We've got a customer that runs indoor drone racing halls and hires the craft out to visitors, who fly them through goggles and hit everything. They own the machines, mend them at a bench in the hall and pay for every broken bit, so they want a small, bare, quick racing quadcopter of the toothpick kind. Plan on 2,000 a year. It should cost us no more than 85 euros in parts and labour, without the battery.

Their class is 120 mm between opposite motors, and I want it under 70 g without its pack. The pack is the one they already stock: three lithium cells, 11.1 V, 300 mAh, 25 g, with an XT30 plug and an 8 mm strap. Each rotor should lift 1.4 N at full throttle. Visitors mostly cruise and punch the throttle for a few seconds at a time. It has to survive a hard landing of 20 N on any one motor, and a 20 N shove on the nose. The halls are dry but dusty. For spares, stick to the usual patterns: electronics on 16 x 16 mm M2 holes, motors on four M2 screws on a 9 mm circle, and a 14 mm wide nano camera. The camera's angle must adjust at least from 20 to 30 degrees up. A broken propeller should be changed in two minutes, and a dead motor in twenty, with a hex key and a soldering iron.

We're a small motor and light-metal shop with a few moulding presses and a board line. We can't cut carbon laminate, and our presses don't fill polycarbonate thinner than 1 mm. Have a think and tell me what you'd build.

The designer's answer:

**What the craft has to survive**

The flying load is small: four rotors at 1.4 N give 5.6 N, against about 0.8 N of weight with the pack. The hard landing governs. A force of 20 N on one motor bends whatever joins that motor to the middle, and the 20 N on the nose goes through the camera's housing into the frame.

I fix the motors first. A 120 mm diagonal at 47.5 degrees puts them 81 mm apart across and 88.5 mm along the craft.

**One plate or four arms**

Separate arms would let the hall replace just the broken one. But each arm needs its own screws and an overlap under the boards, which costs grams and labour on every craft. I choose one flat plate, cut in one pass, and accept that a bent arm costs the whole plate.

Carbon is out, so the plate is aluminium. An arm 4.2 mm wide has its weakest section where the window beside it begins, 43 mm from the motor's axis on the rear arms. If the arm works alone, 20 N x 43 mm = 860 N mm, over a section modulus of about 2.75 mm³, gives 310 MPa. 6061-T6 yields at about 275 MPa. 7075-T6 holds about 500 MPa, so I use that, 2 mm thick. At 1.5 mm the stress would be about 560 MPa. Braces from each motor to the nose or tail take a share that I don't count. The plate comes to about 15 g. It is laser-cut, tumbled to break its edges, and anodised.

**Propeller, motor and pack**

The propeller is limited by the housing in the nose, not by its neighbours. At 65 mm the discs stand 16 mm apart side by side, but the front tips pass the housing by only about 2.7 mm. I stop there.

To lift 1.4 N, an ideal disc of this size needs 1.4^1.5 / √(2 x 1.2 x 0.0033) = 19 W. I plan on 40,000 rpm and 7 mN m, which is 29 W at the shaft, so the blade must be about 63% efficient. That is demanding for so small a blade, and it needs a thrust test.

A brushless motor drives the propeller directly. An 8,000 KV winding gives 1.19 mN m per ampere, so 6 A gives 7.1 mN m. It needs 40,000/8,000 + 6 x 0.4 = 7.4 V, and the flight controller caps the throttle there. The cap has a use: the lift stays the same while the pack sags. Four motors take 4 x 7.4 x 6 = 178 W, or 16 A at 11.1 V. The XT30 plug carries 15 A steadily and 30 A at peak, which suits bursts. For the 300 mAh pack 16 A is 53C. The current rises as the pack sags, until the flight controller cuts the throttle back at 24 A, which is 80C. The customer must still confirm that their pack is rated for such bursts.

The motors carry 4 A steadily and 6 A only at peak. Then 6² x 0.4 = 14 W a motor, less the speed controller's share, leaves about 11 W of heat in each. The longest burst the windings stand must be worked out before release, and the flight controller must enforce it, which isn't in the model yet.

We make motors, so the base, rotor cap, flux ring and shaft are ours, and all four motors share them. Wound stators, magnets and bearings are bought. The base is turned with both bearing seats in one chucking, then milled to an open cross. The cap's bore and spigot are also turned together, and the spigot runs on as a comb that spaces the twelve magnets. That replaces a balancing step. The steel ring has a 0.65 mm wall to carry the magnets' flux. The shaft is headed from wire, hardened and ground. Its flange takes landings on the upper bearing, and a clip under the lower bearing takes the lift.

**Changing propellers in two minutes**

Screwed propellers would mean eight tiny screws to lose on a hall floor. I push the hub on the bare 1.5 mm shaft instead. A 1.52 mm guide bore slides over the shaft, then a 1.43 mm bore grips its last 3 mm. With damp-conditioned nylon at about 1,000 MPa, 0.07 mm of interference presses at about 28 MPa over 14 mm². At a friction of 0.2 that is about 79 N to push on, or about 120 N for the tightest hub, and about 59 mN m of grip. Heat and creep will take most of it. I expect about 11 mN m from the loosest hub against the 7 needed, and a spin test must prove it.

The shaft is held from below through the plate's 4 mm hole while a propeller goes on. To come off, the hub is levered against the rotor cap, so that the clip isn't pulled.

Polycarbonate would need 1 mm throughout. My blades run from 1.1 mm thick at the root to 0.7 at the tip, so they are moulded in PA6, in two hands.

**The nose and the camera**

A hard shell would crack, and a metal cage would add weight and screws. One TPU moulding with a 1.4 mm wall shields the camera and also holds it, the two receiver antenna tubes and the video antenna. That saves brackets and labour. The mould's halves part on the middle plane, a core draws downward, and two slides form the lens opening and the back of the antenna sockets. The sockets are drilled afterwards, 0.1 mm under size, so that they grip.

The camera turns on two M2 screws between soft cheeks. Ribs under the roof stop it at 17 and 35 degrees.

At the tail the canopy sits on a 25 mm aluminium post. If the post took the whole nose load at its top, 20 x 25 = 500 N mm over 5.9 mm³ at its threaded foot would give 85 MPa, which 6061-T6 carries. The M2 screw under it, levered over the foot's 1.7 mm radius, would get 500 / 1.7 = 294 N, or about 140 MPa, well within grade 10.9.

**Three boards, because one will burn**

A single board would be lower and cheaper to build. But then one burnt motor channel scraps the processor and the transmitter too, and this customer pays for that. I stack a speed controller, a flight controller and a video transmitter on four M2 screws, all made on our board line. The lower two join through a pin header.

Three leads run along the top of each arm, under a tape wrap, and up into pads on the speed controller's side edges. Those pads stand outside the board above, so an iron reaches them. The battery leads drop through a window behind the stack. Camera, receiver and transmitter have keyed plugs. The camera's and receiver's plugs are alike and wired alike, so a swap does no harm.

**Building and mending it**

The motors go on the plate first, screwed from below. Then come the stack screws, the speed controller with its capacitor, the motor leads and the upper boards. Receiver and post follow, then the canopy with its camera already in it. Two foot screws and one rear screw hold the canopy. The video antenna is pushed in after the rear screw, because it stands over it, so it must come out first for service. That is awkward, and I accept it to keep the antenna on the centre line. Antenna tubes, battery pad and propellers go on last.

A dead motor needs four screws out, its wrap and sleeve cut, and three joints resoldered. The canopy stays on.

**Against the brief**

- 120 mm between opposite motors: met.
- Under 70 g without the pack: met. The specification says 57.6 g, and my sum of the pieces is nearer 61 g.
- 1.4 N a rotor: to be tested.
- 20 N on one motor: the arm holds, at about 310 MPa against about 500. A landing upside down puts the load on the small upper bearing, which is to be tested.
- 20 N on the nose: the post holds; the soft canopy is to be tested.
- Camera from 20 to 30 degrees: met, 17 to 35.
- Board, motor and camera patterns, XT30 plug: met. The strap has 1.2 mm free over the plate.
- Dust: to be tested. The motors are open so that air cools them, and only the bearings are shielded.
- Propeller in two minutes, motor in twenty: to be timed. Beyond the hex key and iron, a propeller needs a support pin and a lever, and a motor needs a knife, fresh tape and a fresh sleeve. That misses your limit on tools, so either the customer agrees to keep these few things at the hall's bench, or the fixings of both propellers and motor leads must change before we deliver any craft; the model that follows still has the present fixings.
- 85 euros: not costed, so it stays open until parts and labour are priced at 2,000 a year, before release. The one-piece plate, the shared motor pieces and the single canopy moulding serve it.

Two weak spots remain. The front tips may have only about 1 mm left to the canopy at full speed with the worst tolerances. I'll check that gap on a running craft, and if they touch, the canopy's cheeks must be narrowed or the blades shortened. And I estimate that the speed controller loses 14 W at full throttle, far too much for still air. It relies on short bursts and the propellers' wind, so I'll measure it on the first craft. A craft wedged in a net at full throttle may have neither, with a lithium pack close by, so a temperature sensor sits in the middle of the speed controller, and all four channels cut their power back before the board overheats. That must be tried in still air before release, and a long full-throttle run may then lose lift.

design.py (build123d, millimetres) builds the pieces and their assembly, and ends with product, the parts list, where each made piece names the folder of its shop programs. Its other words: bodies: what moves as one, the first standing still; joins: how the copies of a body hold; joints: a tree, each at 0 in the pose drawn; holds_by: the pair that keeps a setting, or hand, or load; stops: copies that meet at the end of a range; cables: drawn only; order: each copy with the way it comes from, and how far; show: about six seconds of the product at work; in_place: wound, tied or threaded where it sits; yearly: how many are made in a year; spec: the ratings, loads, sizes and flows of such a product; drives: what moves each axis; tools: tool points with their payload; balances: it walks, flies, swims or balances; tolerances: datums, sizes and fits that matter, by piece. Part 1 of 2:

FILE: design.py
"""Toothpick FPV quadcopter of 120 mm: x toward its left, y toward its tail, z up."""
import functools
import math
from bisect import bisect
from itertools import accumulate

from build123d import *


UP = (Align.CENTER, Align.CENTER, Align.MIN)
DOWN = (Align.CENTER, Align.CENTER, Align.MAX)
M2, M2_PITCH, M2_CLEAR = 2, 0.4, 2.2

# Layout
DIAGONAL, ARM_ANGLE = 120, 47.5
ARM_COS, ARM_SIN = math.cos(math.radians(ARM_ANGLE)), math.sin(math.radians(ARM_ANGLE))
MOTOR_X, MOTOR_Y = DIAGONAL / 2 * ARM_COS, DIAGONAL / 2 * ARM_SIN
# name, side (+ left), end (+ rear), turning (+ anticlockwise from above), angle of the blades, angle of the bell
ROTORS = [("rear right", -1, 1, -1, 57, 65), ("front right", -1, -1, 1, 118, 130), ("rear left", 1, 1, 1, 122, 110), ("front left", 1, -1, -1, 55, 42)]

# Drive
VOLTS, KV, MOTOR_AMPS, MOTOR_OHMS, FULL_RPM = 11.1, 8000, 6, 0.4, 40000  # at full throttle; the ohms are those of winding, leads and switches
MOTOR_VOLTS = FULL_RPM / KV + MOTOR_AMPS * MOTOR_OHMS  # 7.4 V, at which the flight controller caps the throttle

# Battery pad
PAD_W, PAD_L, PAD_T, PAD_R = 11, 36, 2, 2
PAD_Y = -6

# Plate
PLATE_T, PLATE_EDGE = 2, 0.2  # its edges are broken by tumbling
DECK = PAD_T + PLATE_T
ARM_W, DECK_W = 4.2, 20.6
LOBE_W, LOBE_REACH, BUMPER = 5.6, 7.5, 6.2
BRACE_R, BRACE_APEX = 60, -23.2
MOTOR_PCD, CLIP_HOLE = 9, 4  # micro motor mount, four M2 on a 9 mm circle
STACK_PITCH = 16  # 16 x 16 stack pattern, M2
FOOT_X, FOOT_Y, POST_Y = 10.8, -29.7, 33
NOSE_SLOT = (11.6, 4, -29)  # width, length, y
STACK_HOLES = [(sx * STACK_PITCH / 2, sy * STACK_PITCH / 2) for sx in (-1, 1) for sy in (-1, 1)]
FOOT_HOLES = [(-FOOT_X, FOOT_Y), (FOOT_X, FOOT_Y)]
MOTOR_AXES = [(side * MOTOR_X, end * MOTOR_Y) for _, side, end, *_ in ROTORS]
MOTOR_FEET = [(MOTOR_PCD / 2, 0), (0, MOTOR_PCD / 2), (-MOTOR_PCD / 2, 0), (0, -MOTOR_PCD / 2)]
MOTOR_HOLES = [(x + u, y + v) for x, y in MOTOR_AXES for u, v in MOTOR_FEET]

# Motor 1103, 8000 KV, nine teeth and twelve poles; heights from the plate's top
BASE_T, BASE_FOOT_D, BASE_HUB_D, BASE_CORNER = 2, 3.4, 5.8, 2
TUBE_D, TUBE_TOP, TUBE_STEP, GLUE_PLAY = 5, 7.3, 3.3, 0.03
BEARING_BORE, BEARING_D, BEARING_W, INNER_RING_D = 1.5, 4, 2, 2.3  # bearing 681X
BALL_CIRCLE, BALL_D, RACE_PLAY = 2.75, 0.68, 0.03
BEARING_Z = (0, TUBE_TOP - BEARING_W)
SEAT_D = BEARING_D - 0.01  # a light press, as so small a bearing takes no more; step, flange and clip locate it
STATOR_D, STATOR_H, STATOR_Z, TEETH = 11, 3, 3.8, 9
YOKE_D, TOOTH_W, SHOE_T, SLOT_MOUTH = 6.2, 1, 0.4, 0.9
COIL_FROM, COIL_TO, COIL_W, COIL_HEAD = 3.2, 4.9, 2.2, 0.8
BELL_D, RING_Z, RING_H = 13.7, 3.1, 4.6
RING_WALL = 0.65  # carries the magnets' flux under the steel's knee
RING_BORE = BELL_D - 2 * RING_WALL
POLES, AIR_GAP, MAGNET_H, MAGNET_ARC = 12, 0.2, 3.2, 25
MAGNET_BORE, RING_LEAD_IN = STATOR_D + 2 * AIR_GAP, 0.1
SPIGOT_D, SPIGOT_H, RIM_T, RIM_BORE, SEAT_Z = RING_BORE + 0.03, 0.8, 0.6, 11, 10.2
COMB_H, COMB_ARC = 1.2, MAGNET_ARC + 0.5  # the spigot runs on as a comb: it squares the ring, and spaces the magnets within 0.03, which keeps the bell in balance
CAP_Z = RING_Z + RING_H
CAP_FOOT, MAGNET_Z = CAP_Z - SPIGOT_H - COMB_H, CAP_Z - SPIGOT_H - MAGNET_H
CROWN_D, CROWN_DROP, CAP_ROOM_Z, CAP_HUB_D = 8, 1, 8.9, 3.4
WIDE_WINDOW, NARROW_WINDOW = (7, 4.6), (7, 2.9)  # centre's distance from the axis, radius
CAP_WINDOWS = [(0, way * WIDE_WINDOW[0], WIDE_WINDOW[1]) for way in (1, -1)] + [(way * NARROW_WINDOW[0], 0, NARROW_WINDOW[1]) for way in (1, -1)]
PROP_SCREW, PROP_SCREW_PITCH, CAP_HOLES = 1.6, 0.35, [(2.8, 0), (-2.8, 0)]
SHAFT_D, SHAFT_FROM, SHAFT_TO = 1.5, -1.4, SEAT_Z + 5  # ground h5 from end to end, to slide through the bearings and carry the propeller true
CAP_BORE, COLLAR_D, COLLAR_TO, COLLAR_LEAD_IN = 2, 2.02, SEAT_Z - 0.1, 0.4  # the shaft is thicker in the cap, whose bore takes the smallest reamer
FLANGE_D, FLANGE_FOOT_D, FLANGE_RIM = 2.8, 2.2, 0.2  # the cap is pressed down onto this flange, whose foot stands on the upper bearing's inner ring
WASHER_D, WASHER_T, END_PLAY = 2.3, 0.3, 0.1
CLIP_D, CLIP_T, GROOVE_D = 3, 0.3, 1.2  # E-clip DIN 6799 1.2
GROOVE_W = 0.5  # as wide as the narrowest grooving blade
CLIP_Z = BEARING_Z[0] - WASHER_T - CLIP_T
GROOVE_Z = CLIP_Z - END_PLAY
EDGE = 0.15

# Propeller, 65 mm, pushed on a 1.5 mm shaft; heights from its seat
HUB_D, HUB_H, HUB_WAIST, HUB_DRAFT = 4.4, 7.8, 4.6, 1
HUB_GUIDE, HUB_BORE, HUB_GRIP_FROM, HUB_RAMP = SHAFT_D + 0.02, SHAFT_D - 0.07, 2, 0.6  # the hub slides on, and grips the shaft's last 3 mm: a thumb seats it
HUB_BORE_BAND = (-0.035, 0.03)  # the mouldings are conditioned in damp air before they are gauged and pressed on
CAMBER, TRAILING_T = 0.04, 0.25
AEROFOIL = [(0, 0), (0.04, 0.55), (0.15, 0.9), (0.35, 1), (0.6, 0.95), (0.8, 0.75)]  # share of the chord from the nose, and of the thickness
# radius, leading and trailing edge across, leading and trailing edge high, and the greatest thickness, which is the least that fills
BLADE = [(0.9, 1.7, -1.7, 6.2, 3.2, 1.1), (3, 2.4, -2.7, 6.3, 3, 1.1), (6, 3.1, -3.6, 6.3, 2.8, 1), (10, 3.6, -4.1, 6.1, 2.8, 0.9), (15, 3.7, -4.1, 5.8, 3, 0.8), (21, 3.4, -3.8, 5.3, 3.3, 0.8),
         (27, 2.8, -3, 4.9, 3.6, 0.75), (32.4, 2, -2.1, 4.6, 3.9, 0.7)]

# Camera, 14 mm nano size; along its axis from the pivot
PIVOT_Y, PIVOT_Z, CAMERA_TILT = -21.7, 24.8, 25
TILT_RANGE = (-8, 10)  # the lens stays within its opening
CAMERA_W, CAMERA_BACK, CAMERA_FRONT, CAMERA_THREAD = 14, -8, 2, 3  # its two threads are brass inserts
CAMERA_PLUG, CAMERA_PLUG_PITCH, CAMERA_PLUG_KEY = (5.5, 3.2, 4), 1.25, 0.7  # three-way 1.25 mm crimp housing
CAMERA_SOCKET, CAMERA_SOCKET_DEEP, PLUG_GRIP = (-2.8, -0.5), 2.8, 0.04
BARREL_D, LENS_D, LENS_FROM, LENS_TO, GLASS_D = 8, 11.6, 4.5, 8, 10.2

# Rear post
POST_D, POST_L, POST_CHAMFER, POST_PLAIN = 4, 25, 0.3, 1  # knurled between its plain ends
POST_THREAD, POST_DRILLED = 5.5, 7
POST_TOP = DECK + POST_L

# Canopy
WALL = 1.4
# from foot to tail: the open edge (y, z), the ridge (y, z), half the width, fullness of the section; the cheeks widen above the front propellers' tips
CANOPY = [(-22.4, DECK, -31.8, DECK, 9, 3.4), (-20.6, 10, -31.5, 10, 9.2, 3.8), (-19.2, 14.5, -31.3, 15.8, 9.4, 4.5), (-18.3, 17, -32.3, 18.8, 9.4, 3.9), (-16.8, 20, -30.9, 22.5, 10.1, 7.5),
          (-15, 23, -28.4, 29, 9.9, 5), (-13, 25.8, -26, 34.4, 9.8, 3.4), (-11, 28, -23.4, 36.4, 9.8, 2.5), (-7, 29.7, -14, 37, 9.7, 2.15), (0, 30.2, -2, 37, 8.8, 2.15),
          (8, 30.3, 8, 36.8, 7.5, 2.2), (18, 29.5, 18, 35.4, 5.9, 2.3), (27, 28.4, 27, 33, 4.6, 2.5), (36.5, 28.3, 36.5, 30.8, 3.8, 3)]
ROOM_ROWS = 13
FACE_Y, FACE_Z, FACE_TILT = -29.3, 28.2, 18
LENS_HOLE, LENS_HOLE_DEEP, LENS_RIM_D, LENS_RIM_DEEP = 14, 6, 17.6, 4
LENS_FLARE = 9  # the opening narrows inward over a level floor, so that its slide draws
# y, height of the fin's top, half its width at the root
FIN = [(-21, 36.6, 1.5), (-13, 40.8, 1.8), (-7, 43.4, 2), (0, 46, 2), (10, 48.5, 1.9), (17, 48.9, 1.8), (24, 48.4, 1.8)]
FIN_ROOT = 33
SPINE = [(-26, 35.4, 4.2), (-23, 37, 4.6), (-18, 37.5, 4.6), (-8, 37.7, 4.2), (2, 37.5, 3.4), (11, 37, 2.6)]  # the raised band that carries the fin, in the same terms
FIN_BACK = [(16.8, 50), (18, 48), (19.4, 44), (21.5, 41), (21.5, 32), (30, 32), (30, 50)]
EAR_D, EAR_T, EAR_L, EAR_ANGLE = 4.6, 1.5, 3, 40  # each ear runs back and inward from its screw
TAIL_T, TAIL_NOTCH_Y = 1.5, 30
CHEEK_X, CHEEK_RIB_W, CHEEK_RIB_H, HEAD_SEAT_D, CANOPY_DRAFT = 9.5, 6, 8, 4, 0.6
STOP_RIB, STOP_RIB_H, STOP_SADDLE = (6.4, 2.8), 8, 0.7  # two ribs under the roof end the camera's tilt
STOP_FACES = [(CAMERA_W / 2, CAMERA_BACK + 1.5), (LENS_D / 2 - STOP_SADDLE, LENS_TO - 1.5)]  # where they meet its case and saddle its lens: over the axis, and along it
DIPOLE_Y, DIPOLE_Z, DIPOLE_RISE = 23.2, 39, 30
DIPOLE_SOCKET_D, DIPOLE_SOCKET_L = 6.8, 13
AERIAL_MOUTH, AERIAL_SPREAD, AERIAL_RISE = (6.7, 24.1, 35.8), 33, 17
AERIAL_SOCKET_D, AERIAL_SOCKET_L, AERIAL_SEAT, WIRE_HOLE, WIRE_HOLE_DEEP = 5.2, 10, 5, 2, 9.5
SOCKET_GRIP, SOCKET_LEAD_IN, DRILL_POINT = 0.1, 0.3, 118  # the soft sockets are drilled this much under what they hold

# Antennas
AERIAL_D, AERIAL_L = 3, 27
AERIAL_BORE = 2.4  # thin-walled, so that it yields in its socket
AERIAL_CAP_D, AERIAL_TIP_D, AERIAL_CAP_L, AERIAL_CAP_ON, AERIAL_CAP_GRIP = 4.3, 3.8, 15.5, 7.7, 0.3
DIPOLE_D, DIPOLE_IN, DIPOLE_OUT, WHIP_D, WHIP_OUT = 4.6, 7, 3.6, 2.8, 15.7
DIPOLE_SKIN = 0.5

# Stack
BOARD_W, BOARD_T, BOARD_R = 21, 1, 2.5
KEEP_OUT_D = 4.8  # bare laminate round each stack screw, wider than its spacers and its nut
SPACER_D, LOW_SPACER, HIGH_SPACER = 4, 5, 6
ESC_Z = DECK + LOW_SPACER
FC_Z = ESC_Z + BOARD_T + HIGH_SPACER
VTX_Z = FC_Z + BOARD_T + HIGH_SPACER
MOTOR_TAB, BATTERY_TAB = (24.8, 12.4), (12.4, 17.4)  # across both side tabs and along them; across the rear tab, and its reach under the capacitor
MOTOR_PAD_X, MOTOR_PAD_YS, MOTOR_PAD_HOLE = 11.2, (5, 3, 1), 0.9
BATTERY_PADS, BATTERY_PAD_HOLE = [(4.2, 14.6), (-4.2, 14.6)], 1.9  # plus, minus
HEADER_Y, HEADER_PITCH, HEADER_WAYS, PIN_W, PIN_HOLE, HEADER_BAR = -9.2, 1.27, 7, 0.4, 0.65, 1.6  # 1.27 mm pin header and socket
HEADER_PINS = [((k - (HEADER_WAYS - 1) / 2) * HEADER_PITCH, HEADER_Y) for k in range(HEADER_WAYS)]
CAMERA_PADS, WIRE_PAD_HOLE = [(x, -7.3) for x in (1.4, 2.8, 4.2)], 0.6  # in the flight controller
VIDEO_PADS, RECEIVER_PADS = [(-9.4, y) for y in (4.5, 3, 1.5, 0)], [(-9.4, y) for y in (-1.5, -3, -4.5)]  # along its right edge
VIDEO_SOCKET, VIDEO_SOCKET_Y = (6, 4.25, 2.9), 9.8  # JST SH, four ways, under the transmitter with its mouth to the tail
VIDEO_PLUG, VIDEO_PLUG_IN, VIDEO_PLUG_PITCH, VIDEO_PLUG_KEY = (5, 1.9, 5), 3.2, 1, 0.5
USB_AT = (8, 0.5)  # micro-B socket under the flight controller, its mouth to the left
COAX_AT, COAX_H = (3.2, 5), 2.4  # U.FL socket with its plug
NUT_AF, NUT_H, LOCK_NUT_H = 4, 1.6, 2.8
HEAD_D, HEAD_H, KEY = 3.5, 1.3, 1.3  # button head M2
SCREWS = {"Motor screw": 4, "Stack screw": 25, "Post screw": 6, "Foot screw": 7, "Camera screw": 5}  # lengths
CAPACITOR_D, CAPACITOR_L, CAPACITOR_Y, CAPACITOR_Z = 8, 12, 15, 14.7
LEG_D, LEG_HOLE, LEG_PADS = 0.6, 0.8, [(1.75, 13.6), (-1.75, 13.6)]  # the 3.5 mm lead pitch of an 8 mm can
STAKING, STAKING_R = (5.2, 4.2, 5.4), 1.5  # a bead of epoxy that covers its legs and fixes its can to the rear tab
HEAT_SENSOR = (2.9, 2.4, 1.1)  # SOT-23 over its legs, in the middle of the speed controller's top
RECEIVER, RECEIVER_Y, RECEIVER_SOCKET = (14.5, 10, 3.5), -19.3, (-2.4, 2)  # its socket takes the same plug as the camera's, from above

# Leads and their fittings
LEAD_D, LEAD_PITCH, BATTERY_LEAD_D, WIRE_D, VIDEO_WIRE_D, COAX_D = 1.1, 1.15, 1.9, 0.7, 0.6, 0.8
INSULATION = {"black": "#1c1c1e", "red": "#e8503c", "yellow": "#f0cc30", "white": "#f0f0f0", "grey": "#9a9a9a"}
STRAP_WAY = 1.2  # free over the deck for the 8 x 1 battery strap, which comes loose with the craft
WRAP_FROM, WRAP_L, WRAP_T = 21, 15, 0.3
SLEEVE_FROM, SLEEVE_L, SLEEVE_T = 46.5, 7, 0.25
SLEEVE_H = LEAD_D + 0.1 + 2 * SLEEVE_T
PLUG_W, PLUG_H, PLUG_L, PLUG_PITCH, CUP_D, CUP_L = 10.2, 5.2, 11.5, 5, 2.6, 3  # XT30 plug
PLUG_PINS = [(PLUG_PITCH / 2, 0), (-PLUG_PITCH / 2, 0)]  # plus, minus
PLUG_AT, PLUG_TURN, SHRINK_D, SHRINK_L = (-10.4, 61.6), 14, 3.1, 9


def outline(corners):
    """A face through corners (x, y, radius), each rounded by its radius."""
    points, edges, ends = [Vector(x, y) for x, y, _ in corners], [], []
    for k, corner in enumerate(points):
        back, on, radius = (points[k - 1] - corner).normalized(), (points[(k + 1) % len(points)] - corner).normalized(), corners[k][2]
        reach = radius / math.tan(math.radians(back.get_angle(on)) / 2)
        ends.append((corner + back * reach, corner + on * reach))
    for k, (start, end) in enumerate(ends):
        edges.append(Edge.make_line(ends[k - 1][1], start))
        if corners[k][2]:
            edges.append(Edge.make_tangent_arc(start, points[k] - start, end))
    face = Face(Wire(edges))
    return face if face.normal_at().Z > 0 else -face


def other_side(corners):
    return [(-x, y, radius) for x, y, radius in reversed(corners)]


def arm_edge(x, side):
    """The y of an arm's edge at x: side +1 faces the brace, -1 the craft's flank."""
    return (x * ARM_SIN + side * ARM_W / 2) / ARM_COS


def motor_pad(end):
    """The lobes and bumper round one motor, from the flank to the brace."""
    half, reach = LOBE_W / 2, LOBE_REACH
    lobes = [(half, -reach, 1.2), (half + 0.2, -half - 0.2, 1.5), (reach, -half, 1.2), (reach, 2, 1.5), (BUMPER + 0.2, 3.4, 1.5), (BUMPER, BUMPER, 1.6),
             (3.4, BUMPER + 0.2, 1.5), (2, reach, 1.5), (-half, reach, 1.2)]
    lobes += [(-half, half, 1.2), (-6.6, half, 1.2), (-7.6, 1, 1.5)] if end > 0 else [(-half, 4.2, 1.2)]
    root_y = MOTOR_Y - reach
    root = ((root_y * ARM_COS + ARM_W / 2) / ARM_SIN, end * root_y, 5)
    return [(DECK_W / 2, end * arm_edge(DECK_W / 2, -1), 4), root] + [(MOTOR_X + u, end * (MOTOR_Y + v), radius) for u, v, radius in lobes]


@functools.cache
def make_plate():
    flank = motor_pad(-1)[::-1] + motor_pad(1) + [(3.6, 34.6, 1.5), (2, 36.4, 2)]
    front_window = [(9.8, -arm_edge(9.8, 1), 1.5), (35.8, -arm_edge(35.8, 1), 0.9), (13.7, -31.2, 1), (13.1, -27.3, 2.5), (7.4, -26, 2)]
    rear_window = [(8.2, arm_edge(8.2, 1), 1.2), (36.6, arm_edge(36.6, 1), 1), (5, 31.8, 1.2)]
    lead_window = [(5.6, 12.5, 1.5), (2.4, 29.4, 2)]
    with BuildPart() as plate:
        with BuildSketch():
            add(outline([(0, BRACE_APEX, BRACE_R)] + flank + other_side(flank)))
            for window in (front_window, other_side(front_window), rear_window, other_side(rear_window), lead_window + other_side(lead_window)):
                add(outline(window), mode=Mode.SUBTRACT)
            with Locations((0, NOSE_SLOT[2])):
                RectangleRounded(*NOSE_SLOT[:2], 1.2, mode=Mode.SUBTRACT)
        extrude(amount=PLATE_T)
        chamfer(plate.edges().group_by(Axis.Z)[-1], PLATE_EDGE)
        with Locations(*MOTOR_HOLES, *STACK_HOLES, *FOOT_HOLES, (0, POST_Y)):
            Hole(M2_CLEAR / 2)
        with Locations(*MOTOR_AXES):
            Hole(CLIP_HOLE / 2)
    return plate.part


def make_battery_pad():
    with BuildPart() as pad:
        with BuildSketch():
            RectangleRounded(PAD_W, PAD_L, PAD_R)
        extrude(amount=PAD_T)
    return pad.part


def turned(profile):
    """A half section through points (radius, z), for revolving about Z."""
    with BuildSketch(Plane.XZ) as section:
        Polygon(*profile, align=None)
    return section.sketch


def ring(outer, bore, height):
    with BuildPart() as part:
        Cylinder(outer / 2, height, align=UP)
        Hole(bore / 2)
    return part.part


def base_outline():
    reach, half = (MOTOR_PCD + BASE_FOOT_D) / 2, BASE_FOOT_D / 2
    with BuildSketch() as cross:
        SlotOverall(2 * reach, 2 * half)
        SlotOverall(2 * reach, 2 * half, rotation=90)
        fillet(cross.vertices().filter_by(lambda v: math.hypot(v.X, v.Y) < BASE_FOOT_D), BASE_CORNER)
    return cross.sketch


def make_motor_base():
    seat, step, tube = SEAT_D / 2, TUBE_STEP / 2, (TUBE_D - GLUE_PLAY) / 2
    low, high = BEARING_Z[0] + BEARING_W, BEARING_Z[1]
    with BuildPart() as base:
        extrude(base_outline(), BASE_T)
        revolve(turned([(0, 0), (BASE_HUB_D / 2, 0), (BASE_HUB_D / 2, STATOR_Z), (tube, STATOR_Z), (tube, TUBE_TOP - EDGE), (tube - EDGE, TUBE_TOP), (0, TUBE_TOP)]), Axis.Z)
        revolve(turned([(0, 0), (seat + EDGE, 0), (seat, EDGE), (seat, low), (step, low), (step, high), (seat, high), (seat, TUBE_TOP - 0.1), (seat + 0.1, TUBE_TOP), (0, TUBE_TOP)]), Axis.Z, mode=Mode.SUBTRACT)
        with Locations(*MOTOR_FEET):
            Hole(M2 / 2)
    return base.part


def make_stator_core():
    with BuildPart() as core:
        with BuildSketch():
            Circle(STATOR_D / 2)
            Circle(STATOR_D / 2 - SHOE_T, mode=Mode.SUBTRACT)
            with PolarLocations(STATOR_D / 2, TEETH, 180 / TEETH):
                Rectangle(3 * SHOE_T, SLOT_MOUTH, mode=Mode.SUBTRACT)
            with PolarLocations((YOKE_D + STATOR_D - SHOE_T) / 4 - 0.1, TEETH):
                Rectangle((STATOR_D - SHOE_T - YOKE_D) / 2 + 0.2, TOOTH_W)
            Circle(YOKE_D / 2)
            Circle(TUBE_D / 2, mode=Mode.SUBTRACT)
        extrude(amount=STATOR_H)
    return core.part


def make_winding():
    """Nine coils, and the ring of their links under the yoke."""
    with BuildPart() as winding:
        for k in range(TEETH):
            with BuildSketch(Plane.YZ.rotated((0, 0, 360 / TEETH * k)).offset(COIL_FROM)):
                with Locations((0, STATOR_H / 2)):
                    RectangleRounded(COIL_W, STATOR_H + 2 * COIL_HEAD, COIL_HEAD)
                    Rectangle(TOOTH_W, STATOR_H, mode=Mode.SUBTRACT)
            extrude(amount=COIL_TO - COIL_FROM)
        with BuildSketch(Plane.XY.offset(-COIL_HEAD + 0.1)):
            Circle(COIL_FROM + 0.6)
            Circle(COIL_FROM + 0.1, mode=Mode.SUBTRACT)
        extrude(amount=0.4)
    return winding.part


def make_bearing_outer():
    """With its shields and raceway."""
    with BuildPart() as outer:
        add(ring(BEARING_D, INNER_RING_D + 0.1, BEARING_W))
        with Locations((0, 0, BEARING_W / 2)):
            Torus(BALL_CIRCLE / 2, BALL_D / 2 + RACE_PLAY, mode=Mode.SUBTRACT)
    return outer.part


def make_bearing_inner():
    """With the track of its balls."""
    with BuildPart() as inner:
        add(ring(INNER_RING_D, BEARING_BORE, BEARING_W))
        with Locations((0, 0, BEARING_W / 2)):
            Torus(BALL_CIRCLE / 2, BALL_D / 2)
    return inner.part


def make_flux_ring():
    bore, out = RING_BORE / 2, BELL_D / 2
    with BuildPart() as flux:
        revolve(turned([(bore, 0), (out - EDGE, 0), (out, EDGE), (out, RING_H), (bore + RING_LEAD_IN, RING_H), (bore, RING_H - RING_LEAD_IN)]), Axis.Z)
    return flux.part


def sector(inner, outer, height, arc):
    """A piece of a ring, centred on x."""
    with BuildPart() as piece:
        with BuildSketch(Plane.XZ.rotated((0, 0, -arc / 2))):
            Polygon((inner, 0), (outer, 0), (outer, height), (inner, height), align=None)
        revolve(axis=Axis.Z, revolution_arc=arc)
    return piece.part


def make_magnet():
    return sector(MAGNET_BORE / 2, RING_BORE / 2 - 0.02, MAGNET_H, MAGNET_ARC)


def make_rotor_cap():
    spigot, bore, pocket = SPIGOT_D / 2, CAP_BORE / 2, sector(RIM_BORE / 2, BELL_D / 2, COMB_H, COMB_ARC)
    with BuildPart() as cap:
        revolve(turned([(bore, CAP_Z + EDGE), (bore + EDGE, CAP_Z), (CAP_HUB_D / 2, CAP_Z), (CAP_HUB_D / 2, CAP_ROOM_Z), (RIM_BORE / 2, CAP_ROOM_Z), (RIM_BORE / 2, CAP_Z), (MAGNET_BORE / 2, CAP_Z),
                        (MAGNET_BORE / 2, CAP_FOOT), (spigot - EDGE, CAP_FOOT), (spigot, CAP_FOOT + EDGE), (spigot, CAP_Z), (BELL_D / 2, CAP_Z), (BELL_D / 2, SEAT_Z - CROWN_DROP),
                        (CROWN_D / 2, SEAT_Z), (bore, SEAT_Z)]), Axis.Z)
        with Locations((0, 0, CAP_FOOT)), PolarLocations(0, POLES):
            add(pocket, mode=Mode.SUBTRACT)
        for x, y, radius in CAP_WINDOWS:
            with Locations((x, y, CAP_Z + RIM_T)):
                Cylinder(radius, SEAT_Z, align=UP, mode=Mode.SUBTRACT)
        with Locations((0, 0, SEAT_Z)), Locations(*CAP_HOLES):
            Hole(PROP_SCREW / 2)
    return cap.part


def shaft_profile():
    """From the lower end to the upper one, without the groove: (radius, z)."""
    r, collar, flange = SHAFT_D / 2, COLLAR_D / 2, FLANGE_D / 2
    return [(r - EDGE, SHAFT_FROM), (r, SHAFT_FROM + EDGE), (r, TUBE_TOP), (FLANGE_FOOT_D / 2, TUBE_TOP), (flange, CAP_Z - FLANGE_RIM), (flange, CAP_Z), (collar, CAP_Z),
            (collar, COLLAR_TO - COLLAR_LEAD_IN), (collar - 0.1, COLLAR_TO), (r, COLLAR_TO), (r, SHAFT_TO - EDGE), (r - EDGE, SHAFT_TO)]


def make_shaft():
    with BuildPart() as shaft:
        revolve(turned([(0, SHAFT_FROM), *shaft_profile(), (0, SHAFT_TO)]), Axis.Z)
        revolve(turned([(GROOVE_D / 2, GROOVE_Z), (SHAFT_D, GROOVE_Z), (SHAFT_D, GROOVE_Z + GROOVE_W), (GROOVE_D / 2, GROOVE_Z + GROOVE_W)]), Axis.Z, mode=Mode.SUBTRACT)
    return shaft.part


def make_thrust_washer():
    return ring(WASHER_D, SHAFT_D + 0.05, WASHER_T)


def make_clip():
    with BuildPart() as clip:
        with BuildSketch():
            Circle(CLIP_D / 2)
            Circle(GROOVE_D / 2, mode=Mode.SUBTRACT)
            Polygon((0, -0.5), (0.6, -0.5), (CLIP_D / 2, -0.9), (CLIP_D / 2, 0.9), (0.6, 0.5), (0, 0.5), align=None, mode=Mode.SUBTRACT)
        extrude(amount=CLIP_T)
    return clip.part


def blade_point(row, hand, t, lift=0.0):
    """Over a blade's mean line, from t = 0 at the trailing to 1 at the leading edge."""
    radius, lead, trail, lead_z, trail_z, _ = row
    return Vector(radius, hand * (trail + (lead - trail) * t), trail_z + (lead_z - trail_z) * t + CAMBER * (lead - trail) * 4 * t * (1 - t) + lift)


def blade_section(row, hand):
    """A cambered aerofoil: round at the nose, and fine at the trailing edge."""
    _, lead, trail, lead_z, trail_z, thickness = row
    upright = math.hypot(1, (lead_z - trail_z) / (lead - trail))
    stations = [(along, share * thickness) for along, share in AEROFOIL] + [(1, TRAILING_T)]
    upper, lower = [Edge.make_spline([blade_point(row, hand, 1 - along, way * upright * thick / 2) for along, thick in stations], parameters=[math.sqrt(along) for along, _ in stations]) for way in (1, -1)]
    return Wire([upper, Edge.make_line(upper @ 1, lower @ 1), lower])


@functools.cache
def propeller(hand):
    """hand +1 turns anticlockwise from above, -1 clockwise."""
    r, slope = HUB_D / 2, math.tan(math.radians(HUB_DRAFT))
    low, high = r - HUB_WAIST * slope, r - (HUB_H - HUB_WAIST) * slope
    blade = Solid.make_loft([blade_section(row, hand) for row in BLADE])
    with BuildPart() as prop:
        revolve(turned([(0, 0), (low, 0), (r, HUB_WAIST), (high, HUB_H), (0, HUB_H)]), Axis.Z)
        fillet(prop.edges().filter_by(GeomType.CIRCLE).sort_by(Axis.Z)[-1], 0.5)
        with PolarLocations(0, 2):
            add(blade)
        revolve(turned([(0, 0), (HUB_GUIDE / 2 + 0.3, 0), (HUB_GUIDE / 2, 0.3), (HUB_GUIDE / 2, HUB_GRIP_FROM - HUB_RAMP), (HUB_BORE / 2, HUB_GRIP_FROM), (HUB_BORE / 2, HUB_H), (0, HUB_H)]), Axis.Z, mode=Mode.SUBTRACT)
    return prop.part


def make_propeller_ccw():
    return propeller(1)


def make_propeller_cw():
    return propeller(-1)


def arch_section(edge_y, edge_z, ridge_y, ridge_z, half, fullness):
    """An arch across the craft that stands on the open edge and reaches the ridge; fullness 2 is an ellipse, 6 nearly square."""
    foot, rise = Vector(0, edge_y, edge_z), Vector(0, ridge_y - edge_y, ridge_z - edge_z)
    turns = [k * math.pi / 400 for k in range(401)]
    fine = [foot + Vector(half * math.copysign(abs(math.cos(t)) ** (2 / fullness), math.cos(t)), 0, 0) + rise * (math.sin(t) ** (2 / fullness) if 0 < k < 400 else 0) for k, t in enumerate(turns)]
    run = [0, *accumulate((b - a).length for a, b in zip(fine, fine[1:]))]
    spots = [(bisect(run, s := run[-1] * k / 16) - 1, s) for k in range(1, 16)]
    points = [fine[0], *(fine[i] + (fine[i + 1] - fine[i]) * ((s - run[i]) / (run[i + 1] - run[i])) for i, s in spots), fine[-1]]
    ways = [rise.normalized() * (way * run[-1] / 16) for way in (1, -1)]
    return Wire([Edge.make_spline(points, ways, parameters=list(range(17)), scale=False), Edge.make_line(points[-1], points[0])])


def even(rows, count):
    """Rows at even steps, on curves that pass through the given ones and never overshoot them."""
    steps = [math.dist(a[:4], b[:4]) for a, b in zip(rows, rows[1:])]
    rates = [[(v - u) / h for u, v in zip(a, b)] for a, b, h in zip(rows, rows[1:], steps)]
    slopes = [rates[0], *([2 * p * q / (p + q) if p * q > 0 else 0 for p, q in zip(a, b)] for a, b in zip(rates, rates[1:])), rates[-1]]
    out = []
    for i in range(count):
        s, k = i * sum(steps) / (count - 1), 0
        while k < len(steps) - 1 and s > steps[k]:
            s, k = s - steps[k], k + 1
        t, h = s / steps[k], steps[k]
        out.append([(1 + 2 * t) * (1 - t) ** 2 * a + t * (1 - t) ** 2 * h * p + t * t * (3 - 2 * t) * b + t * t * (t - 1) * h * q for a, b, p, q in zip(rows[k], rows[k + 1], slopes[k], slopes[k + 1])])
    return out


def arched(rows, count):
    return Solid.make_loft([arch_section(*row) for row in even(rows, count)])


def canopy_room(wall=WALL):
    """The hollow: one wall inside the skin, and open past the edge and the foot."""
    rows = []
    for edge_y, edge_z, ridge_y, ridge_z, half, fullness in CANOPY[:ROOM_ROWS]:
        way = Vector(ridge_y - edge_y, ridge_z - edge_z).normalized()
        sink = 1 if edge_z == DECK else 0
        rows.append((edge_y - way.X, edge_z - way.Y - sink, ridge_y - 1.1 * wall * way.X, ridge_z - 1.1 * wall * way.Y - sink, half - wall, fullness))
    return arched(rows, 24)


def pointing(origin, spread, rise):
    """A plane whose z points to the tail, turned to the left by spread and raised by rise."""
    s, r = math.radians(spread), math.radians(rise)
    return Plane(origin, (math.cos(s), -math.sin(s), 0), (math.sin(s) * math.cos(r), math.cos(s) * math.cos(r), math.sin(r)))


FACE_PLANE = pointing((0, FACE_Y, FACE_Z), 180, FACE_TILT)
CAMERA_PLANE = pointing((0, PIVOT_Y, PIVOT_Z), 180, CAMERA_TILT)
CAMERA_PLUG_PLACE = CAMERA_PLANE.location * Pos(*CAMERA_SOCKET, CAMERA_BACK + CAMERA_SOCKET_DEEP)
DIPOLE_PLANE = pointing((0, DIPOLE_Y, DIPOLE_Z), 0, DIPOLE_RISE)
AERIAL_PLANES = [pointing((side * AERIAL_MOUTH[0], *AERIAL_MOUTH[1:]), side * AERIAL_SPREAD, AERIAL_RISE) for side in (-1, 1)]
CHEEK_FACE = Plane(Pos(CAMERA_W / 2, PIVOT_Y, PIVOT_Z) * Rot(0, -CANOPY_DRAFT, 0) * Plane.YZ.location)
CHEEK_PLANES = [Plane((side * CHEEK_X, PIVOT_Y, PIVOT_Z), (0, 1, 0), (side, 0, 0)) for side in (-1, 1)]


def socket_bore(d, deep):
    """Drilled and countersunk, from its mouth at z = 0 down."""
    bore = d / 2
    with BuildPart() as socket:
        revolve(turned([(0, 1), (0, -deep - bore / math.tan(math.radians(DRILL_POINT / 2))), (bore, -deep), (bore, -SOCKET_LEAD_IN), (bore + SOCKET_LEAD_IN, 0), (bore + SOCKET_LEAD_IN, 1)]), Axis.Z)
    return socket.part


def lens_opening():
    flare = LENS_HOLE_DEEP * math.tan(math.radians(LENS_FLARE))
    with BuildPart() as opening:
        with Locations(pointing(FACE_PLANE.origin, 180, LENS_FLARE - CANOPY_DRAFT)):
            Cone(LENS_HOLE / 2 - flare, LENS_HOLE / 2 + flare, 2 * LENS_HOLE_DEEP)
    return opening.part


def tilt_stop(tilt, over, along):
    camera = pointing(CAMERA_PLANE.origin, 180, CAMERA_TILT + tilt)
    face = Plane(camera.from_local_coords((0, -over, along)), z_dir=-camera.y_dir)
    with BuildPart() as rib:
        with BuildSketch(Plane(face.origin + Vector(0, 0, STOP_RIB_H))):
            Rectangle(*STOP_RIB)
        extrude(amount=-1.5 * STOP_RIB_H, taper=CANOPY_DRAFT)
        split(bisect_by=face)
        with Locations(camera):
            Cylinder(LENS_D / 2, 2 * LENS_TO, align=UP, mode=Mode.SUBTRACT)
        add(canopy_room(WALL / 2), mode=Mode.INTERSECT)
    return rib.part


@functools.cache
def moulded_canopy():
    opening = lens_opening()
    with BuildPart() as fin:
        add(arched([(y, FIN_ROOT, y, top, half, 5) for y, top, half in FIN], 10))
        with BuildSketch(Plane.YZ):
            Polygon(*FIN_BACK, align=None)
        extrude(amount=DIPOLE_SOCKET_D, both=True, mode=Mode.SUBTRACT)
    with BuildPart() as lens_rim:
        Cylinder(LENS_RIM_D / 2, LENS_RIM_DEEP, align=DOWN)
        fillet(lens_rim.edges().sort_by(Axis.Z)[-1], 0.9)
    with BuildPart() as cheek:  # a rib that bears on the camera's side, and runs up into the roof so that the core draws
        with BuildSketch(CHEEK_FACE):
            with Locations((0, CHEEK_RIB_H / 2)):
                SlotCenterToCenter(CHEEK_RIB_H, CHEEK_RIB_W, rotation=90)
        extrude(amount=CHEEK_X - CAMERA_W / 2)
        add(canopy_room(WALL / 2), mode=Mode.INTERSECT)
    stops = [tilt_stop(tilt, *face) for tilt, face in zip(TILT_RANGE, STOP_FACES)]
    with BuildPart() as canopy:
        add(arched(CANOPY, 40))
        add(arched([(y, FIN_ROOT, y, top, half, 3.5) for y, top, half in SPINE], 14))
        add(fin.part)
        with Locations(FACE_PLANE):
            add(lens_rim.part)
        with Locations(DIPOLE_PLANE):
            Cylinder(DIPOLE_SOCKET_D / 2, DIPOLE_SOCKET_L, align=DOWN)
        with Locations(*AERIAL_PLANES):
            Cylinder(AERIAL_SOCKET_D / 2, AERIAL_SOCKET_L, align=DOWN)
        with BuildSketch(Plane.XY.offset(DECK)):
            with Locations(*[Pos(x, y) * Rot(0, 0, 90 + math.copysign(90 - EAR_ANGLE, x)) * Pos(EAR_L / 2, 0) for x, y in FOOT_HOLES]):
                SlotCenterToCenter(EAR_L, EAR_D)
        extrude(amount=EAR_T)
        add(canopy_room(), mode=Mode.SUBTRACT)
        add([cheek.part, cheek.part.mirror(Plane.YZ)])
        with Locations(*CHEEK_PLANES):
            Cylinder(HEAD_SEAT_D / 2, 2, align=UP, mode=Mode.SUBTRACT)
            Cylinder(M2_CLEAR / 2, 8, mode=Mode.SUBTRACT)
        add(opening, mode=Mode.SUBTRACT)
        add(stops)
        with Locations(*[(x, y, DECK) for x, y in FOOT_HOLES]):
            Cylinder(M2_CLEAR / 2, 4, mode=Mode.SUBTRACT)
        with Locations((0, TAIL_NOTCH_Y, POST_TOP + TAIL_T)):
            Box(12, 12, 4, align=(Align.CENTER, Align.MIN, Align.MIN), mode=Mode.SUBTRACT)
        with Locations((0, POST_Y, POST_TOP)):
            Cylinder(POST_D / 2 + 0.25, 2, align=DOWN, mode=Mode.SUBTRACT)  # locates the tail on the post
            Cylinder(M2_CLEAR / 2, 6, mode=Mode.SUBTRACT)
    return canopy.part


def make_canopy():
    dipole_bore, aerial_bore = socket_bore(DIPOLE_D - SOCKET_GRIP, DIPOLE_SOCKET_L), socket_bore(AERIAL_D - SOCKET_GRIP, AERIAL_SEAT)
    wire_hole = socket_bore(WIRE_HOLE, WIRE_HOLE_DEEP)
    with BuildPart() as canopy:
        add(moulded_canopy())
        with Locations(DIPOLE_PLANE):
            add(dipole_bore, mode=Mode.SUBTRACT)
        with Locations(*AERIAL_PLANES):
            add(aerial_bore, mode=Mode.SUBTRACT)
            add(wire_hole, mode=Mode.SUBTRACT)
    return canopy.part


def make_post():
    with BuildPart() as post:
        Cylinder(POST_D / 2, POST_L, align=UP)
        chamfer(post.edges().filter_by(GeomType.CIRCLE), POST_CHAMFER)
        with Locations(Plane.XY.offset(POST_L), -Plane.XY):
            Hole(M2 / 2, POST_THREAD)
            Hole((M2 - M2_PITCH) / 2, POST_DRILLED)
    return post.part


def keyed_section(size, key, less=0.0):
    """A plug's section, keyed by its two round corners."""
    w, h = (size[0] - less) / 2, (size[1] - less) / 2
    return outline([(-w, -h, key), (w, -h, key), (w, h, 0), (-w, h, 0)])


def make_camera():
    with BuildPart() as camera:
        with BuildSketch(Plane.XY.offset(CAMERA_BACK)):
            RectangleRounded(CAMERA_W, CAMERA_W, 2)
        extrude(amount=CAMERA_FRONT - CAMERA_BACK)
        chamfer(camera.edges().group_by(Axis.Z)[-1], 0.5)
        revolve(turned([(0, 0), (BARREL_D / 2, 0), (BARREL_D / 2, LENS_FROM), (LENS_D / 2 - 0.6, LENS_FROM), (LENS_D / 2, LENS_FROM + 0.6), (LENS_D / 2, LENS_TO - 0.3),
                        (LENS_D / 2 - 0.3, LENS_TO), (GLASS_D / 2, LENS_TO), (GLASS_D / 2, LENS_TO - 0.6), (0, LENS_TO - 0.6)]), Axis.Z)
        with Locations(Plane.YZ.offset(CAMERA_W / 2), (-Plane.YZ).offset(CAMERA_W / 2)):
            Hole(M2 / 2, CAMERA_THREAD)
        extrude(Pos(*CAMERA_SOCKET, CAMERA_BACK) * keyed_section(CAMERA_PLUG, CAMERA_PLUG_KEY, PLUG_GRIP), CAMERA_SOCKET_DEEP, mode=Mode.SUBTRACT)
    return camera.part


def make_crimp_housing(size, key):
    """Its nose is at z = 0, its leads leave downward."""
    with BuildPart() as plug:
        extrude(keyed_section(size, key), -size[2])
        chamfer(plug.edges().group_by(Axis.Z)[-1], 0.2)
    return plug.part


def make_lens():
    with BuildPart() as lens:
        with BuildSketch(Plane.XZ):
            with BuildLine():
                Polyline((0, 1.1), (0, 0), (GLASS_D / 2, 0), (GLASS_D / 2, 0.3))
                TangentArc((0, 1.1), (GLASS_D / 2, 0.3), tangent=(1, 0))
            make_face()
        revolve(axis=Axis.Z)
        with Locations((0, 0, 0.6)):  # the iris and the inner lens
            Cylinder(1.5, 1, align=UP, mode=Mode.SUBTRACT)
            Cone(0.9, 0.6, 0.4, align=UP)
    return lens.part


def make_aerial_tube():
    return ring(AERIAL_D, AERIAL_BORE, AERIAL_L)


def make_aerial_cap():
    out, tip, on = AERIAL_CAP_D / 2, AERIAL_TIP_D / 2, AERIAL_CAP_ON
    with BuildPart() as cap:
        revolve(turned([(0, 0), (out - 0.2, 0), (out, 0.3), (out, on - 0.7), (tip, on + 1.3), (tip, AERIAL_CAP_L), (0, AERIAL_CAP_L)]), Axis.Z)
        fillet(cap.edges().filter_by(GeomType.CIRCLE).sort_by(Axis.Z)[-1], tip - 0.1)
        Cylinder((AERIAL_D - AERIAL_CAP_GRIP) / 2, on, align=UP, mode=Mode.SUBTRACT)
        Cylinder(tip - 0.65, AERIAL_CAP_L - 1.5, align=UP, mode=Mode.SUBTRACT)
    return cap.part


def make_dipole():
    """The brass sleeve and the bare quarter wave above it."""
    sleeve, whip = DIPOLE_D / 2 - DIPOLE_SKIN, WHIP_D / 2 - DIPOLE_SKIN
    with BuildPart() as dipole:
        revolve(turned([(0, -DIPOLE_IN), (sleeve, -DIPOLE_IN), (sleeve, DIPOLE_OUT - 0.2), (whip, DIPOLE_OUT + 1.8), (whip, WHIP_OUT - 1), (0, WHIP_OUT - 1)]), Axis.Z)
    return dipole.part


def make_dipole_skin():
    with BuildPart() as skin:
        revolve(turned([(0, -DIPOLE_IN), (DIPOLE_D / 2 - 0.3, -DIPOLE_IN), (DIPOLE_D / 2, -DIPOLE_IN + 0.5), (DIPOLE_D / 2, DIPOLE_OUT), (WHIP_D / 2, DIPOLE_OUT + 2), (WHIP_D / 2, WHIP_OUT - 0.3),
                        (WHIP_D / 2 - 0.3, WHIP_OUT), (0, WHIP_OUT)]), Axis.Z)
        add(make_dipole(), mode=Mode.SUBTRACT)
    return skin.part


def stack_board(shape, holes):
    with BuildPart() as board:
        extrude(shape, BOARD_T)
        for size, places in [(M2_CLEAR, STACK_HOLES), *holes]:
            with Locations(*places):
                Hole(size / 2)
    return board.part


def square_board():
    return outline([(sx * BOARD_W / 2, sy * BOARD_W / 2, BOARD_R) for sx, sy in ((1, -1), (1, 1), (-1, 1), (-1, -1))])


def tabbed_board():
    half, (side, along), (across, rear) = BOARD_W / 2, (MOTOR_TAB[0] / 2, MOTOR_TAB[1] / 2), (BATTERY_TAB[0] / 2, BATTERY_TAB[1])
    left = [(half, -half, BOARD_R), (half, -along, 0.6), (side, -along, 0.6), (side, along, 0.6), (half, along, 0.6), (half, half, BOARD_R), (across, half, 0.6), (across, rear, 1)]
    return outline(left + other_side(left))


def make_speed_controller():
    motor_pads = [(side * MOTOR_PAD_X, end * y) for _, side, end, *_ in ROTORS for y in MOTOR_PAD_YS]
    return stack_board(tabbed_board(), [(MOTOR_PAD_HOLE, motor_pads), (BATTERY_PAD_HOLE, BATTERY_PADS), (LEG_HOLE, LEG_PADS), (PIN_HOLE, HEADER_PINS)])


def make_flight_controller():
    return stack_board(square_board(), [(PIN_HOLE, HEADER_PINS), (WIRE_PAD_HOLE, CAMERA_PADS)])


def make_video_transmitter():
    return stack_board(square_board(), [])


def make_pin_header():
    """Stands on the speed controller's top."""
    with BuildPart() as header:
        Box(HEADER_WAYS * HEADER_PITCH, 2, HEADER_BAR, align=UP)
        with Locations(*[(x, 0, -BOARD_T - 0.3) for x, _ in HEADER_PINS]):
            Box(PIN_W, PIN_W, BOARD_T + HEADER_BAR + 3.3, align=UP)
    return header.part


def make_pin_socket():
    """Hangs under the flight controller."""
    deep = HIGH_SPACER - HEADER_BAR
    with BuildPart() as socket:
        Box(HEADER_WAYS * HEADER_PITCH + 0.4, 2, deep, align=DOWN)
        with Locations(*[(x, 0, 0) for x, _ in HEADER_PINS]):
            Box(PIN_W, PIN_W, BOARD_T + 0.2, align=UP)
        with Locations(*[(x, 0, -deep) for x, _ in HEADER_PINS]):
            Box(PIN_W + 0.1, PIN_W + 0.1, deep - 1, align=UP, mode=Mode.SUBTRACT)
    return socket.part


def make_video_socket():
    """Its mouth is at z = 0 and looks down."""
    width, deep, high = VIDEO_SOCKET
    with BuildPart() as socket:
        Box(width, high, deep, align=UP)
        extrude(keyed_section(VIDEO_PLUG, VIDEO_PLUG_KEY, PLUG_GRIP), VIDEO_PLUG_IN, mode=Mode.SUBTRACT)
    return socket.part


def make_coax_connector():
    with BuildPart() as connector:
        Box(2.6, 2.6, 0.4, align=UP)
        Cylinder(1.1, COAX_H, align=UP)
        with Locations((0, 1.1, COAX_H - 0.6)):
            Box(1.4, 2.2, 1.2)
    return connector.part


def make_spacer(length):
    return ring(SPACER_D, M2_CLEAR, length)

def make_screw(length):
    """Button head screw M2 with a hexagon socket."""
    with BuildPart() as screw:
        with BuildSketch(Plane.XZ):
            with BuildLine():
                Polyline((1, HEAD_H), (0, HEAD_H), (0, -length), (M2 / 2 - 0.2, -length), (M2 / 2, 0.2 - length), (M2 / 2, 0), (HEAD_D / 2, 0), (HEAD_D / 2, 0.3))
                RadiusArc((1, HEAD_H), (HEAD_D / 2, 0.3), 1.6)
            make_face()
        revolve(axis=Axis.Z)
        with BuildSketch(Plane.XY.offset(HEAD_H)):
            RegularPolygon(KEY / 2, 6, major_radius=False)
        extrude(amount=-0.9, mode=Mode.SUBTRACT)
    return screw.part


def make_nut(height=NUT_H):
    with BuildPart() as nut:
        with BuildSketch():
            RegularPolygon(NUT_AF / 2, 6, major_radius=False)
        extrude(amount=NUT_H)
        revolve(turned([(0, 0), (NUT_AF / 2, 0), (NUT_AF / 2 + 0.4, 0.3), (NUT_AF / 2 + 0.4, NUT_H - 0.3), (NUT_AF / 2, NUT_H), (0, NUT_H)]), Axis.Z, mode=Mode.INTERSECT)
        if height > NUT_H:
            with Locations((0, 0, NUT_H)):
                Cone(1.9, 1.6, height - NUT_H, align=UP)
        Hole(M2 / 2)
    return nut.part


def make_capacitor():
    """Lies along y from its sealed end, with its legs bent down into the speed controller."""
    with BuildPart() as can:
        with Locations(Plane.XZ):
            Cylinder(CAPACITOR_D / 2, CAPACITOR_L, align=DOWN)
        fillet(can.edges().filter_by(GeomType.CIRCLE), 0.6)
        with Locations((0, 1.6, 0)):
            Torus(CAPACITOR_D / 2 + 0.3, 0.55, rotation=(90, 0, 0), mode=Mode.SUBTRACT)
        for x, y in LEG_PADS:
            with BuildLine() as leg:
                FilletPolyline((x, 1, 0), (x, y - CAPACITOR_Y, 0), (x, y - CAPACITOR_Y, ESC_Z - 0.3 - CAPACITOR_Z), radius=1.2)
            with BuildSketch(Plane((x, 1, 0), z_dir=(0, -1, 0))):
                Circle(LEG_D / 2)
            sweep(path=leg.line)
    return can.part


def make_staking():
    """About the capacitor's origin."""
    with BuildPart() as bead:
        with Locations((0, 0, ESC_Z + BOARD_T - CAPACITOR_Z)):
            Box(*STAKING, align=UP)
        fillet(bead.edges().filter_by(lambda edge: edge.center().Z > ESC_Z + 2 * BOARD_T - CAPACITOR_Z), STAKING_R)
        add(make_capacitor(), mode=Mode.SUBTRACT)
    return bead.part


def make_temperature_sensor():
    with BuildPart() as sensor:
        Box(*HEAT_SENSOR, align=UP)
    return sensor.part


def make_receiver():
    with BuildPart() as receiver:
        Box(*RECEIVER, align=UP)
        fillet(receiver.edges(), 1)
        extrude(Pos(*RECEIVER_SOCKET, RECEIVER[2]) * Rot(180, 0, 0) * keyed_section(CAMERA_PLUG, CAMERA_PLUG_KEY, PLUG_GRIP), CAMERA_SOCKET_DEEP, mode=Mode.SUBTRACT)
    return receiver.part


def make_wrap():
    """Cloth tape round an arm and its three leads; x runs along the arm, z = 0 is the arm's top."""
    half, leads, top = ARM_W / 2, LEAD_PITCH + LEAD_D / 2, LEAD_D + 0.15
    with BuildPart() as wrap:
        with BuildSketch(Plane.YZ):
            add(outline([(-half - WRAP_T, -PLATE_T - WRAP_T, WRAP_T), (half + WRAP_T, -PLATE_T - WRAP_T, WRAP_T), (half + WRAP_T, 0.1, 0.5), (leads + WRAP_T, top + WRAP_T, 0.8), (-leads - WRAP_T, top + WRAP_T, 0.8), (-half - WRAP_T, 0.1, 0.5)]))
            add(outline([(-half, -PLATE_T, 0), (half, -PLATE_T, 0), (half, 0, 0), (leads + 0.05, top, 0.5), (-leads - 0.05, top, 0.5), (-half, 0, 0)]), mode=Mode.SUBTRACT)
        extrude(amount=WRAP_L)
    return wrap.part


def make_lead_sleeve():
    with BuildPart() as sleeve:
        with BuildSketch(Plane.YZ):
            SlotCenterToCenter(2 * LEAD_PITCH, SLEEVE_H)
            SlotCenterToCenter(2 * LEAD_PITCH, SLEEVE_H - 2 * SLEEVE_T, mode=Mode.SUBTRACT)
        extrude(amount=SLEEVE_L)
    return sleeve.part


def plug_section(inset):
    w, h = PLUG_W / 2 - inset, PLUG_H / 2 - inset
    return outline([(-w, -h, h - 0.3), (w, -h, 0.4), (w, h, 0.4), (-w, h, h - 0.3)])


def make_plug():
    """XT30 housing, keyed by its round side; z runs from the leads to the mouth."""
    with BuildPart() as plug:
        extrude(plug_section(0), PLUG_L)
        extrude(plug_section(0.6), 1, mode=Mode.SUBTRACT)
        extrude(Pos(0, 0, PLUG_L) * plug_section(0.6), -6, mode=Mode.SUBTRACT)
        with Locations(*[(x, y, PLUG_L) for x, y in PLUG_PINS]):
            Hole(1)
        with BuildSketch(Plane.XY.offset(2), Plane.XY.offset(3.2)):  # grip grooves
            with Locations((1, PLUG_H / 2), (1, -PLUG_H / 2)):
                Rectangle(6, 0.4)
        extrude(amount=0.6, mode=Mode.SUBTRACT)
    return plug.part


def make_plug_pin():
    with BuildPart() as pin:
        revolve(turned([(0, 0), (CUP_D / 2 - 0.25, 0), (CUP_D / 2 - 0.25, 1 - CUP_L), (CUP_D / 2, 1 - CUP_L), (CUP_D / 2, 1), (1, 1), (1, PLUG_L - 1.5), (0.6, PLUG_L - 1), (0, PLUG_L - 1)]), Axis.Z)
    return pin.part


def make_shrink():
    return ring(SHRINK_D, CUP_D, SHRINK_L)


MOTORS = [Pos(x, y, DECK) for x, y in MOTOR_AXES]
BELLS = [motor * Rot(0, 0, rotor[5]) for motor, rotor in zip(MOTORS, ROTORS)]
PROPS = [motor * Pos(0, 0, SEAT_Z) * Rot(0, 0, rotor[4]) for motor, rotor in zip(MOTORS, ROTORS)]
ARMS = [Pos(0, 0, DECK) * Rot(0, 0, math.degrees(math.atan2(y, x))) for x, y in MOTOR_AXES]
PLUG_PLANE = pointing((*PLUG_AT, PLUG_H / 2), -PLUG_TURN, 0)
VIDEO_SOCKET_PLANE = Plane((0, VIDEO_SOCKET_Y, VTX_Z - VIDEO_SOCKET[2] / 2), (1, 0, 0), (0, -1, 0))
RECEIVER_PLUG_PLACE = Pos(0, RECEIVER_Y, DECK) * Pos(*RECEIVER_SOCKET, RECEIVER[2] - CAMERA_SOCKET_DEEP) * Rot(180, 0, 0)
FROM_BELOW = Pos(0, 0, PAD_T) * Rot(180, 0, 0)

if __name__ == "__main__":
    base, core, winding, outer, inner = make_motor_base(), make_stator_core(), make_winding(), make_bearing_outer(), make_bearing_inner()
    cap, flux_ring, magnet, shaft, washer, clip = make_rotor_cap(), make_flux_ring(), make_magnet(), make_shaft(), make_thrust_washer(), make_clip()
    low_spacer, high_spacer, nut, lock_nut = make_spacer(LOW_SPACER), make_spacer(HIGH_SPACER), make_nut(), make_nut(LOCK_NUT_H)
    screw, housing = {name: make_screw(length) for name, length in SCREWS.items()}, make_crimp_housing(CAMERA_PLUG, CAMERA_PLUG_KEY)
    tube, tube_cap, wrap, sleeve, pin, shrink = make_aerial_tube(), make_aerial_cap(), make_wrap(), make_lead_sleeve(), make_plug_pin(), make_shrink()
    assembly = Compound(children=[
        Pos(0, 0, PAD_T) * make_plate(),  # Plate-1
        Pos(0, PAD_Y, 0) * make_battery_pad(),  # Battery pad-1
        *[motor * base for motor in MOTORS],  # Motor base
        *[motor * Pos(0, 0, STATOR_Z) * core for motor in MOTORS],  # Stator core
        *[motor * Pos(0, 0, STATOR_Z) * winding for motor in MOTORS],  # Stator winding
        *[motor * Pos(0, 0, z) * outer for motor in MOTORS for z in BEARING_Z],  # Bearing outer ring
        *[motor * Pos(0, 0, z) * inner for motor in MOTORS for z in BEARING_Z],  # Bearing inner ring
        *[bell * cap for bell in BELLS],  # Rotor cap
        *[bell * Pos(0, 0, RING_Z) * flux_ring for bell in BELLS],  # Flux ring
        *[bell * Pos(0, 0, MAGNET_Z) * Rot(0, 0, 360 / POLES * k) * magnet for bell in BELLS for k in range(POLES)],  # Rotor magnet
        *[bell * shaft for bell in BELLS],  # Shaft
        *[motor * Pos(0, 0, CLIP_Z + CLIP_T) * washer for motor in MOTORS],  # Thrust washer
        *[motor * Pos(0, 0, CLIP_Z) * clip for motor in MOTORS],  # Shaft clip
        *[Pos(x, y) * FROM_BELOW * screw["Motor screw"] for x, y in MOTOR_HOLES],  # Motor screw
        *[place * make_propeller_cw() for place, rotor in zip(PROPS, ROTORS) if rotor[3] < 0],  # Propeller CW
        *[place * make_propeller_ccw() for place, rotor in zip(PROPS, ROTORS) if rotor[3] > 0],  # Propeller CCW
        *[arm * Pos(WRAP_FROM, 0, 0) * wrap for arm in ARMS],  # Lead wrap
        *[arm * Pos(SLEEVE_FROM, 0, SLEEVE_H / 2) * sleeve for arm in ARMS],  # Lead sleeve
        *[Pos(x, y) * FROM_BELOW * screw["Stack screw"] for x, y in STACK_HOLES],  # Stack screw
        *[Pos(x, y, DECK) * low_spacer for x, y in STACK_HOLES],  # Low spacer
        *[Pos(x, y, z + BOARD_T) * high_spacer for z in (ESC_Z, FC_Z) for x, y in STACK_HOLES],  # High spacer
        *[Pos(x, y, VTX_Z + BOARD_T) * nut for x, y in STACK_HOLES],  # Stack nut
        Pos(0, 0, ESC_Z) * make_speed_controller(),  # Speed controller-1
        Pos(0, 0, FC_Z) * make_flight_controller(),  # Flight controller-1
        Pos(0, 0, VTX_Z) * make_video_transmitter(),  # Video transmitter-1
        Pos(0, HEADER_Y, ESC_Z + BOARD_T) * make_pin_header(),  # Pin header-1
        Pos(0, HEADER_Y, FC_Z) * make_pin_socket(),  # Pin socket-1
        Pos(*COAX_AT, VTX_Z + BOARD_T) * make_coax_connector(),  # Coax connector-1
        VIDEO_SOCKET_PLANE.location * make_video_socket(),  # Video socket-1
        VIDEO_SOCKET_PLANE.offset(VIDEO_PLUG_IN).location * make_crimp_housing(VIDEO_PLUG, VIDEO_PLUG_KEY),  # Video plug-1
        Pos(0, CAPACITOR_Y, CAPACITOR_Z) * make_capacitor(),  # Capacitor-1
        Pos(0, CAPACITOR_Y, CAPACITOR_Z) * make_staking(),  # Capacitor staking-1
        Pos(0, 0, ESC_Z + BOARD_T) * make_temperature_sensor(),  # Temperature sensor-1
        Pos(0, RECEIVER_Y, DECK) * make_receiver(),  # Receiver-1
        RECEIVER_PLUG_PLACE * housing,  # Receiver plug-1
        Pos(0, POST_Y, DECK) * make_post(),  # Post-1
        Pos(0, POST_Y) * FROM_BELOW * screw["Post screw"],  # Post screw-1
        Location() * make_canopy(),  # Canopy-1
        Pos(0, POST_Y, POST_TOP + TAIL_T) * screw["Post screw"],  # Post screw-2
        *[Pos(x, y) * FROM_BELOW * screw["Foot screw"] for x, y in FOOT_HOLES],  # Foot screw
        *[Pos(x, y, DECK + EAR_T) * Rot(0, 0, 30) * lock_nut for x, y in FOOT_HOLES],  # Lock nut
        CAMERA_PLANE.location * make_camera(),  # Camera-1
        CAMERA_PLANE.offset(LENS_TO - 0.6).location * make_lens(),  # Camera lens-1
        CAMERA_PLUG_PLACE * housing,  # Camera plug-1
        *[plane.location * screw["Camera screw"] for plane in CHEEK_PLANES],  # Camera screw
        DIPOLE_PLANE.location * make_dipole(),  # Video dipole-1
        DIPOLE_PLANE.location * make_dipole_skin(),  # Dipole skin-1
        *[plane.offset(-AERIAL_SEAT).location * tube for plane in AERIAL_PLANES],  # Antenna tube
        *[plane.offset(AERIAL_L - AERIAL_SEAT - AERIAL_CAP_ON).location * tube_cap for plane in AERIAL_PLANES],  # Antenna cap
        PLUG_PLANE.location * make_plug(),  # Battery plug-1
        *[PLUG_PLANE.location * Pos(x, y) * pin for x, y in PLUG_PINS],  # Battery plug pin
        PLUG_PLANE.location * Pos(*PLUG_PINS[0], 1 - SHRINK_L) * shrink,  # Plus sleeve-1
        PLUG_PLANE.location * Pos(*PLUG_PINS[1], 1 - SHRINK_L) * shrink,  # Minus sleeve-1
    ])


def copies(name, count, first=1):
    return [f"{name}-{k}" for k in range(first, first + count)]


def cable(d, colour, *stations):
    """stations: (point, heading), and the body if it isn't the frame."""
    return {"d": d, "finish": f"{INSULATION[colour]} plastic", "through": [[body[0] if body else "frame", list(Vector(point)), list(Vector(way).normalized())] for point, way, *body in stations]}
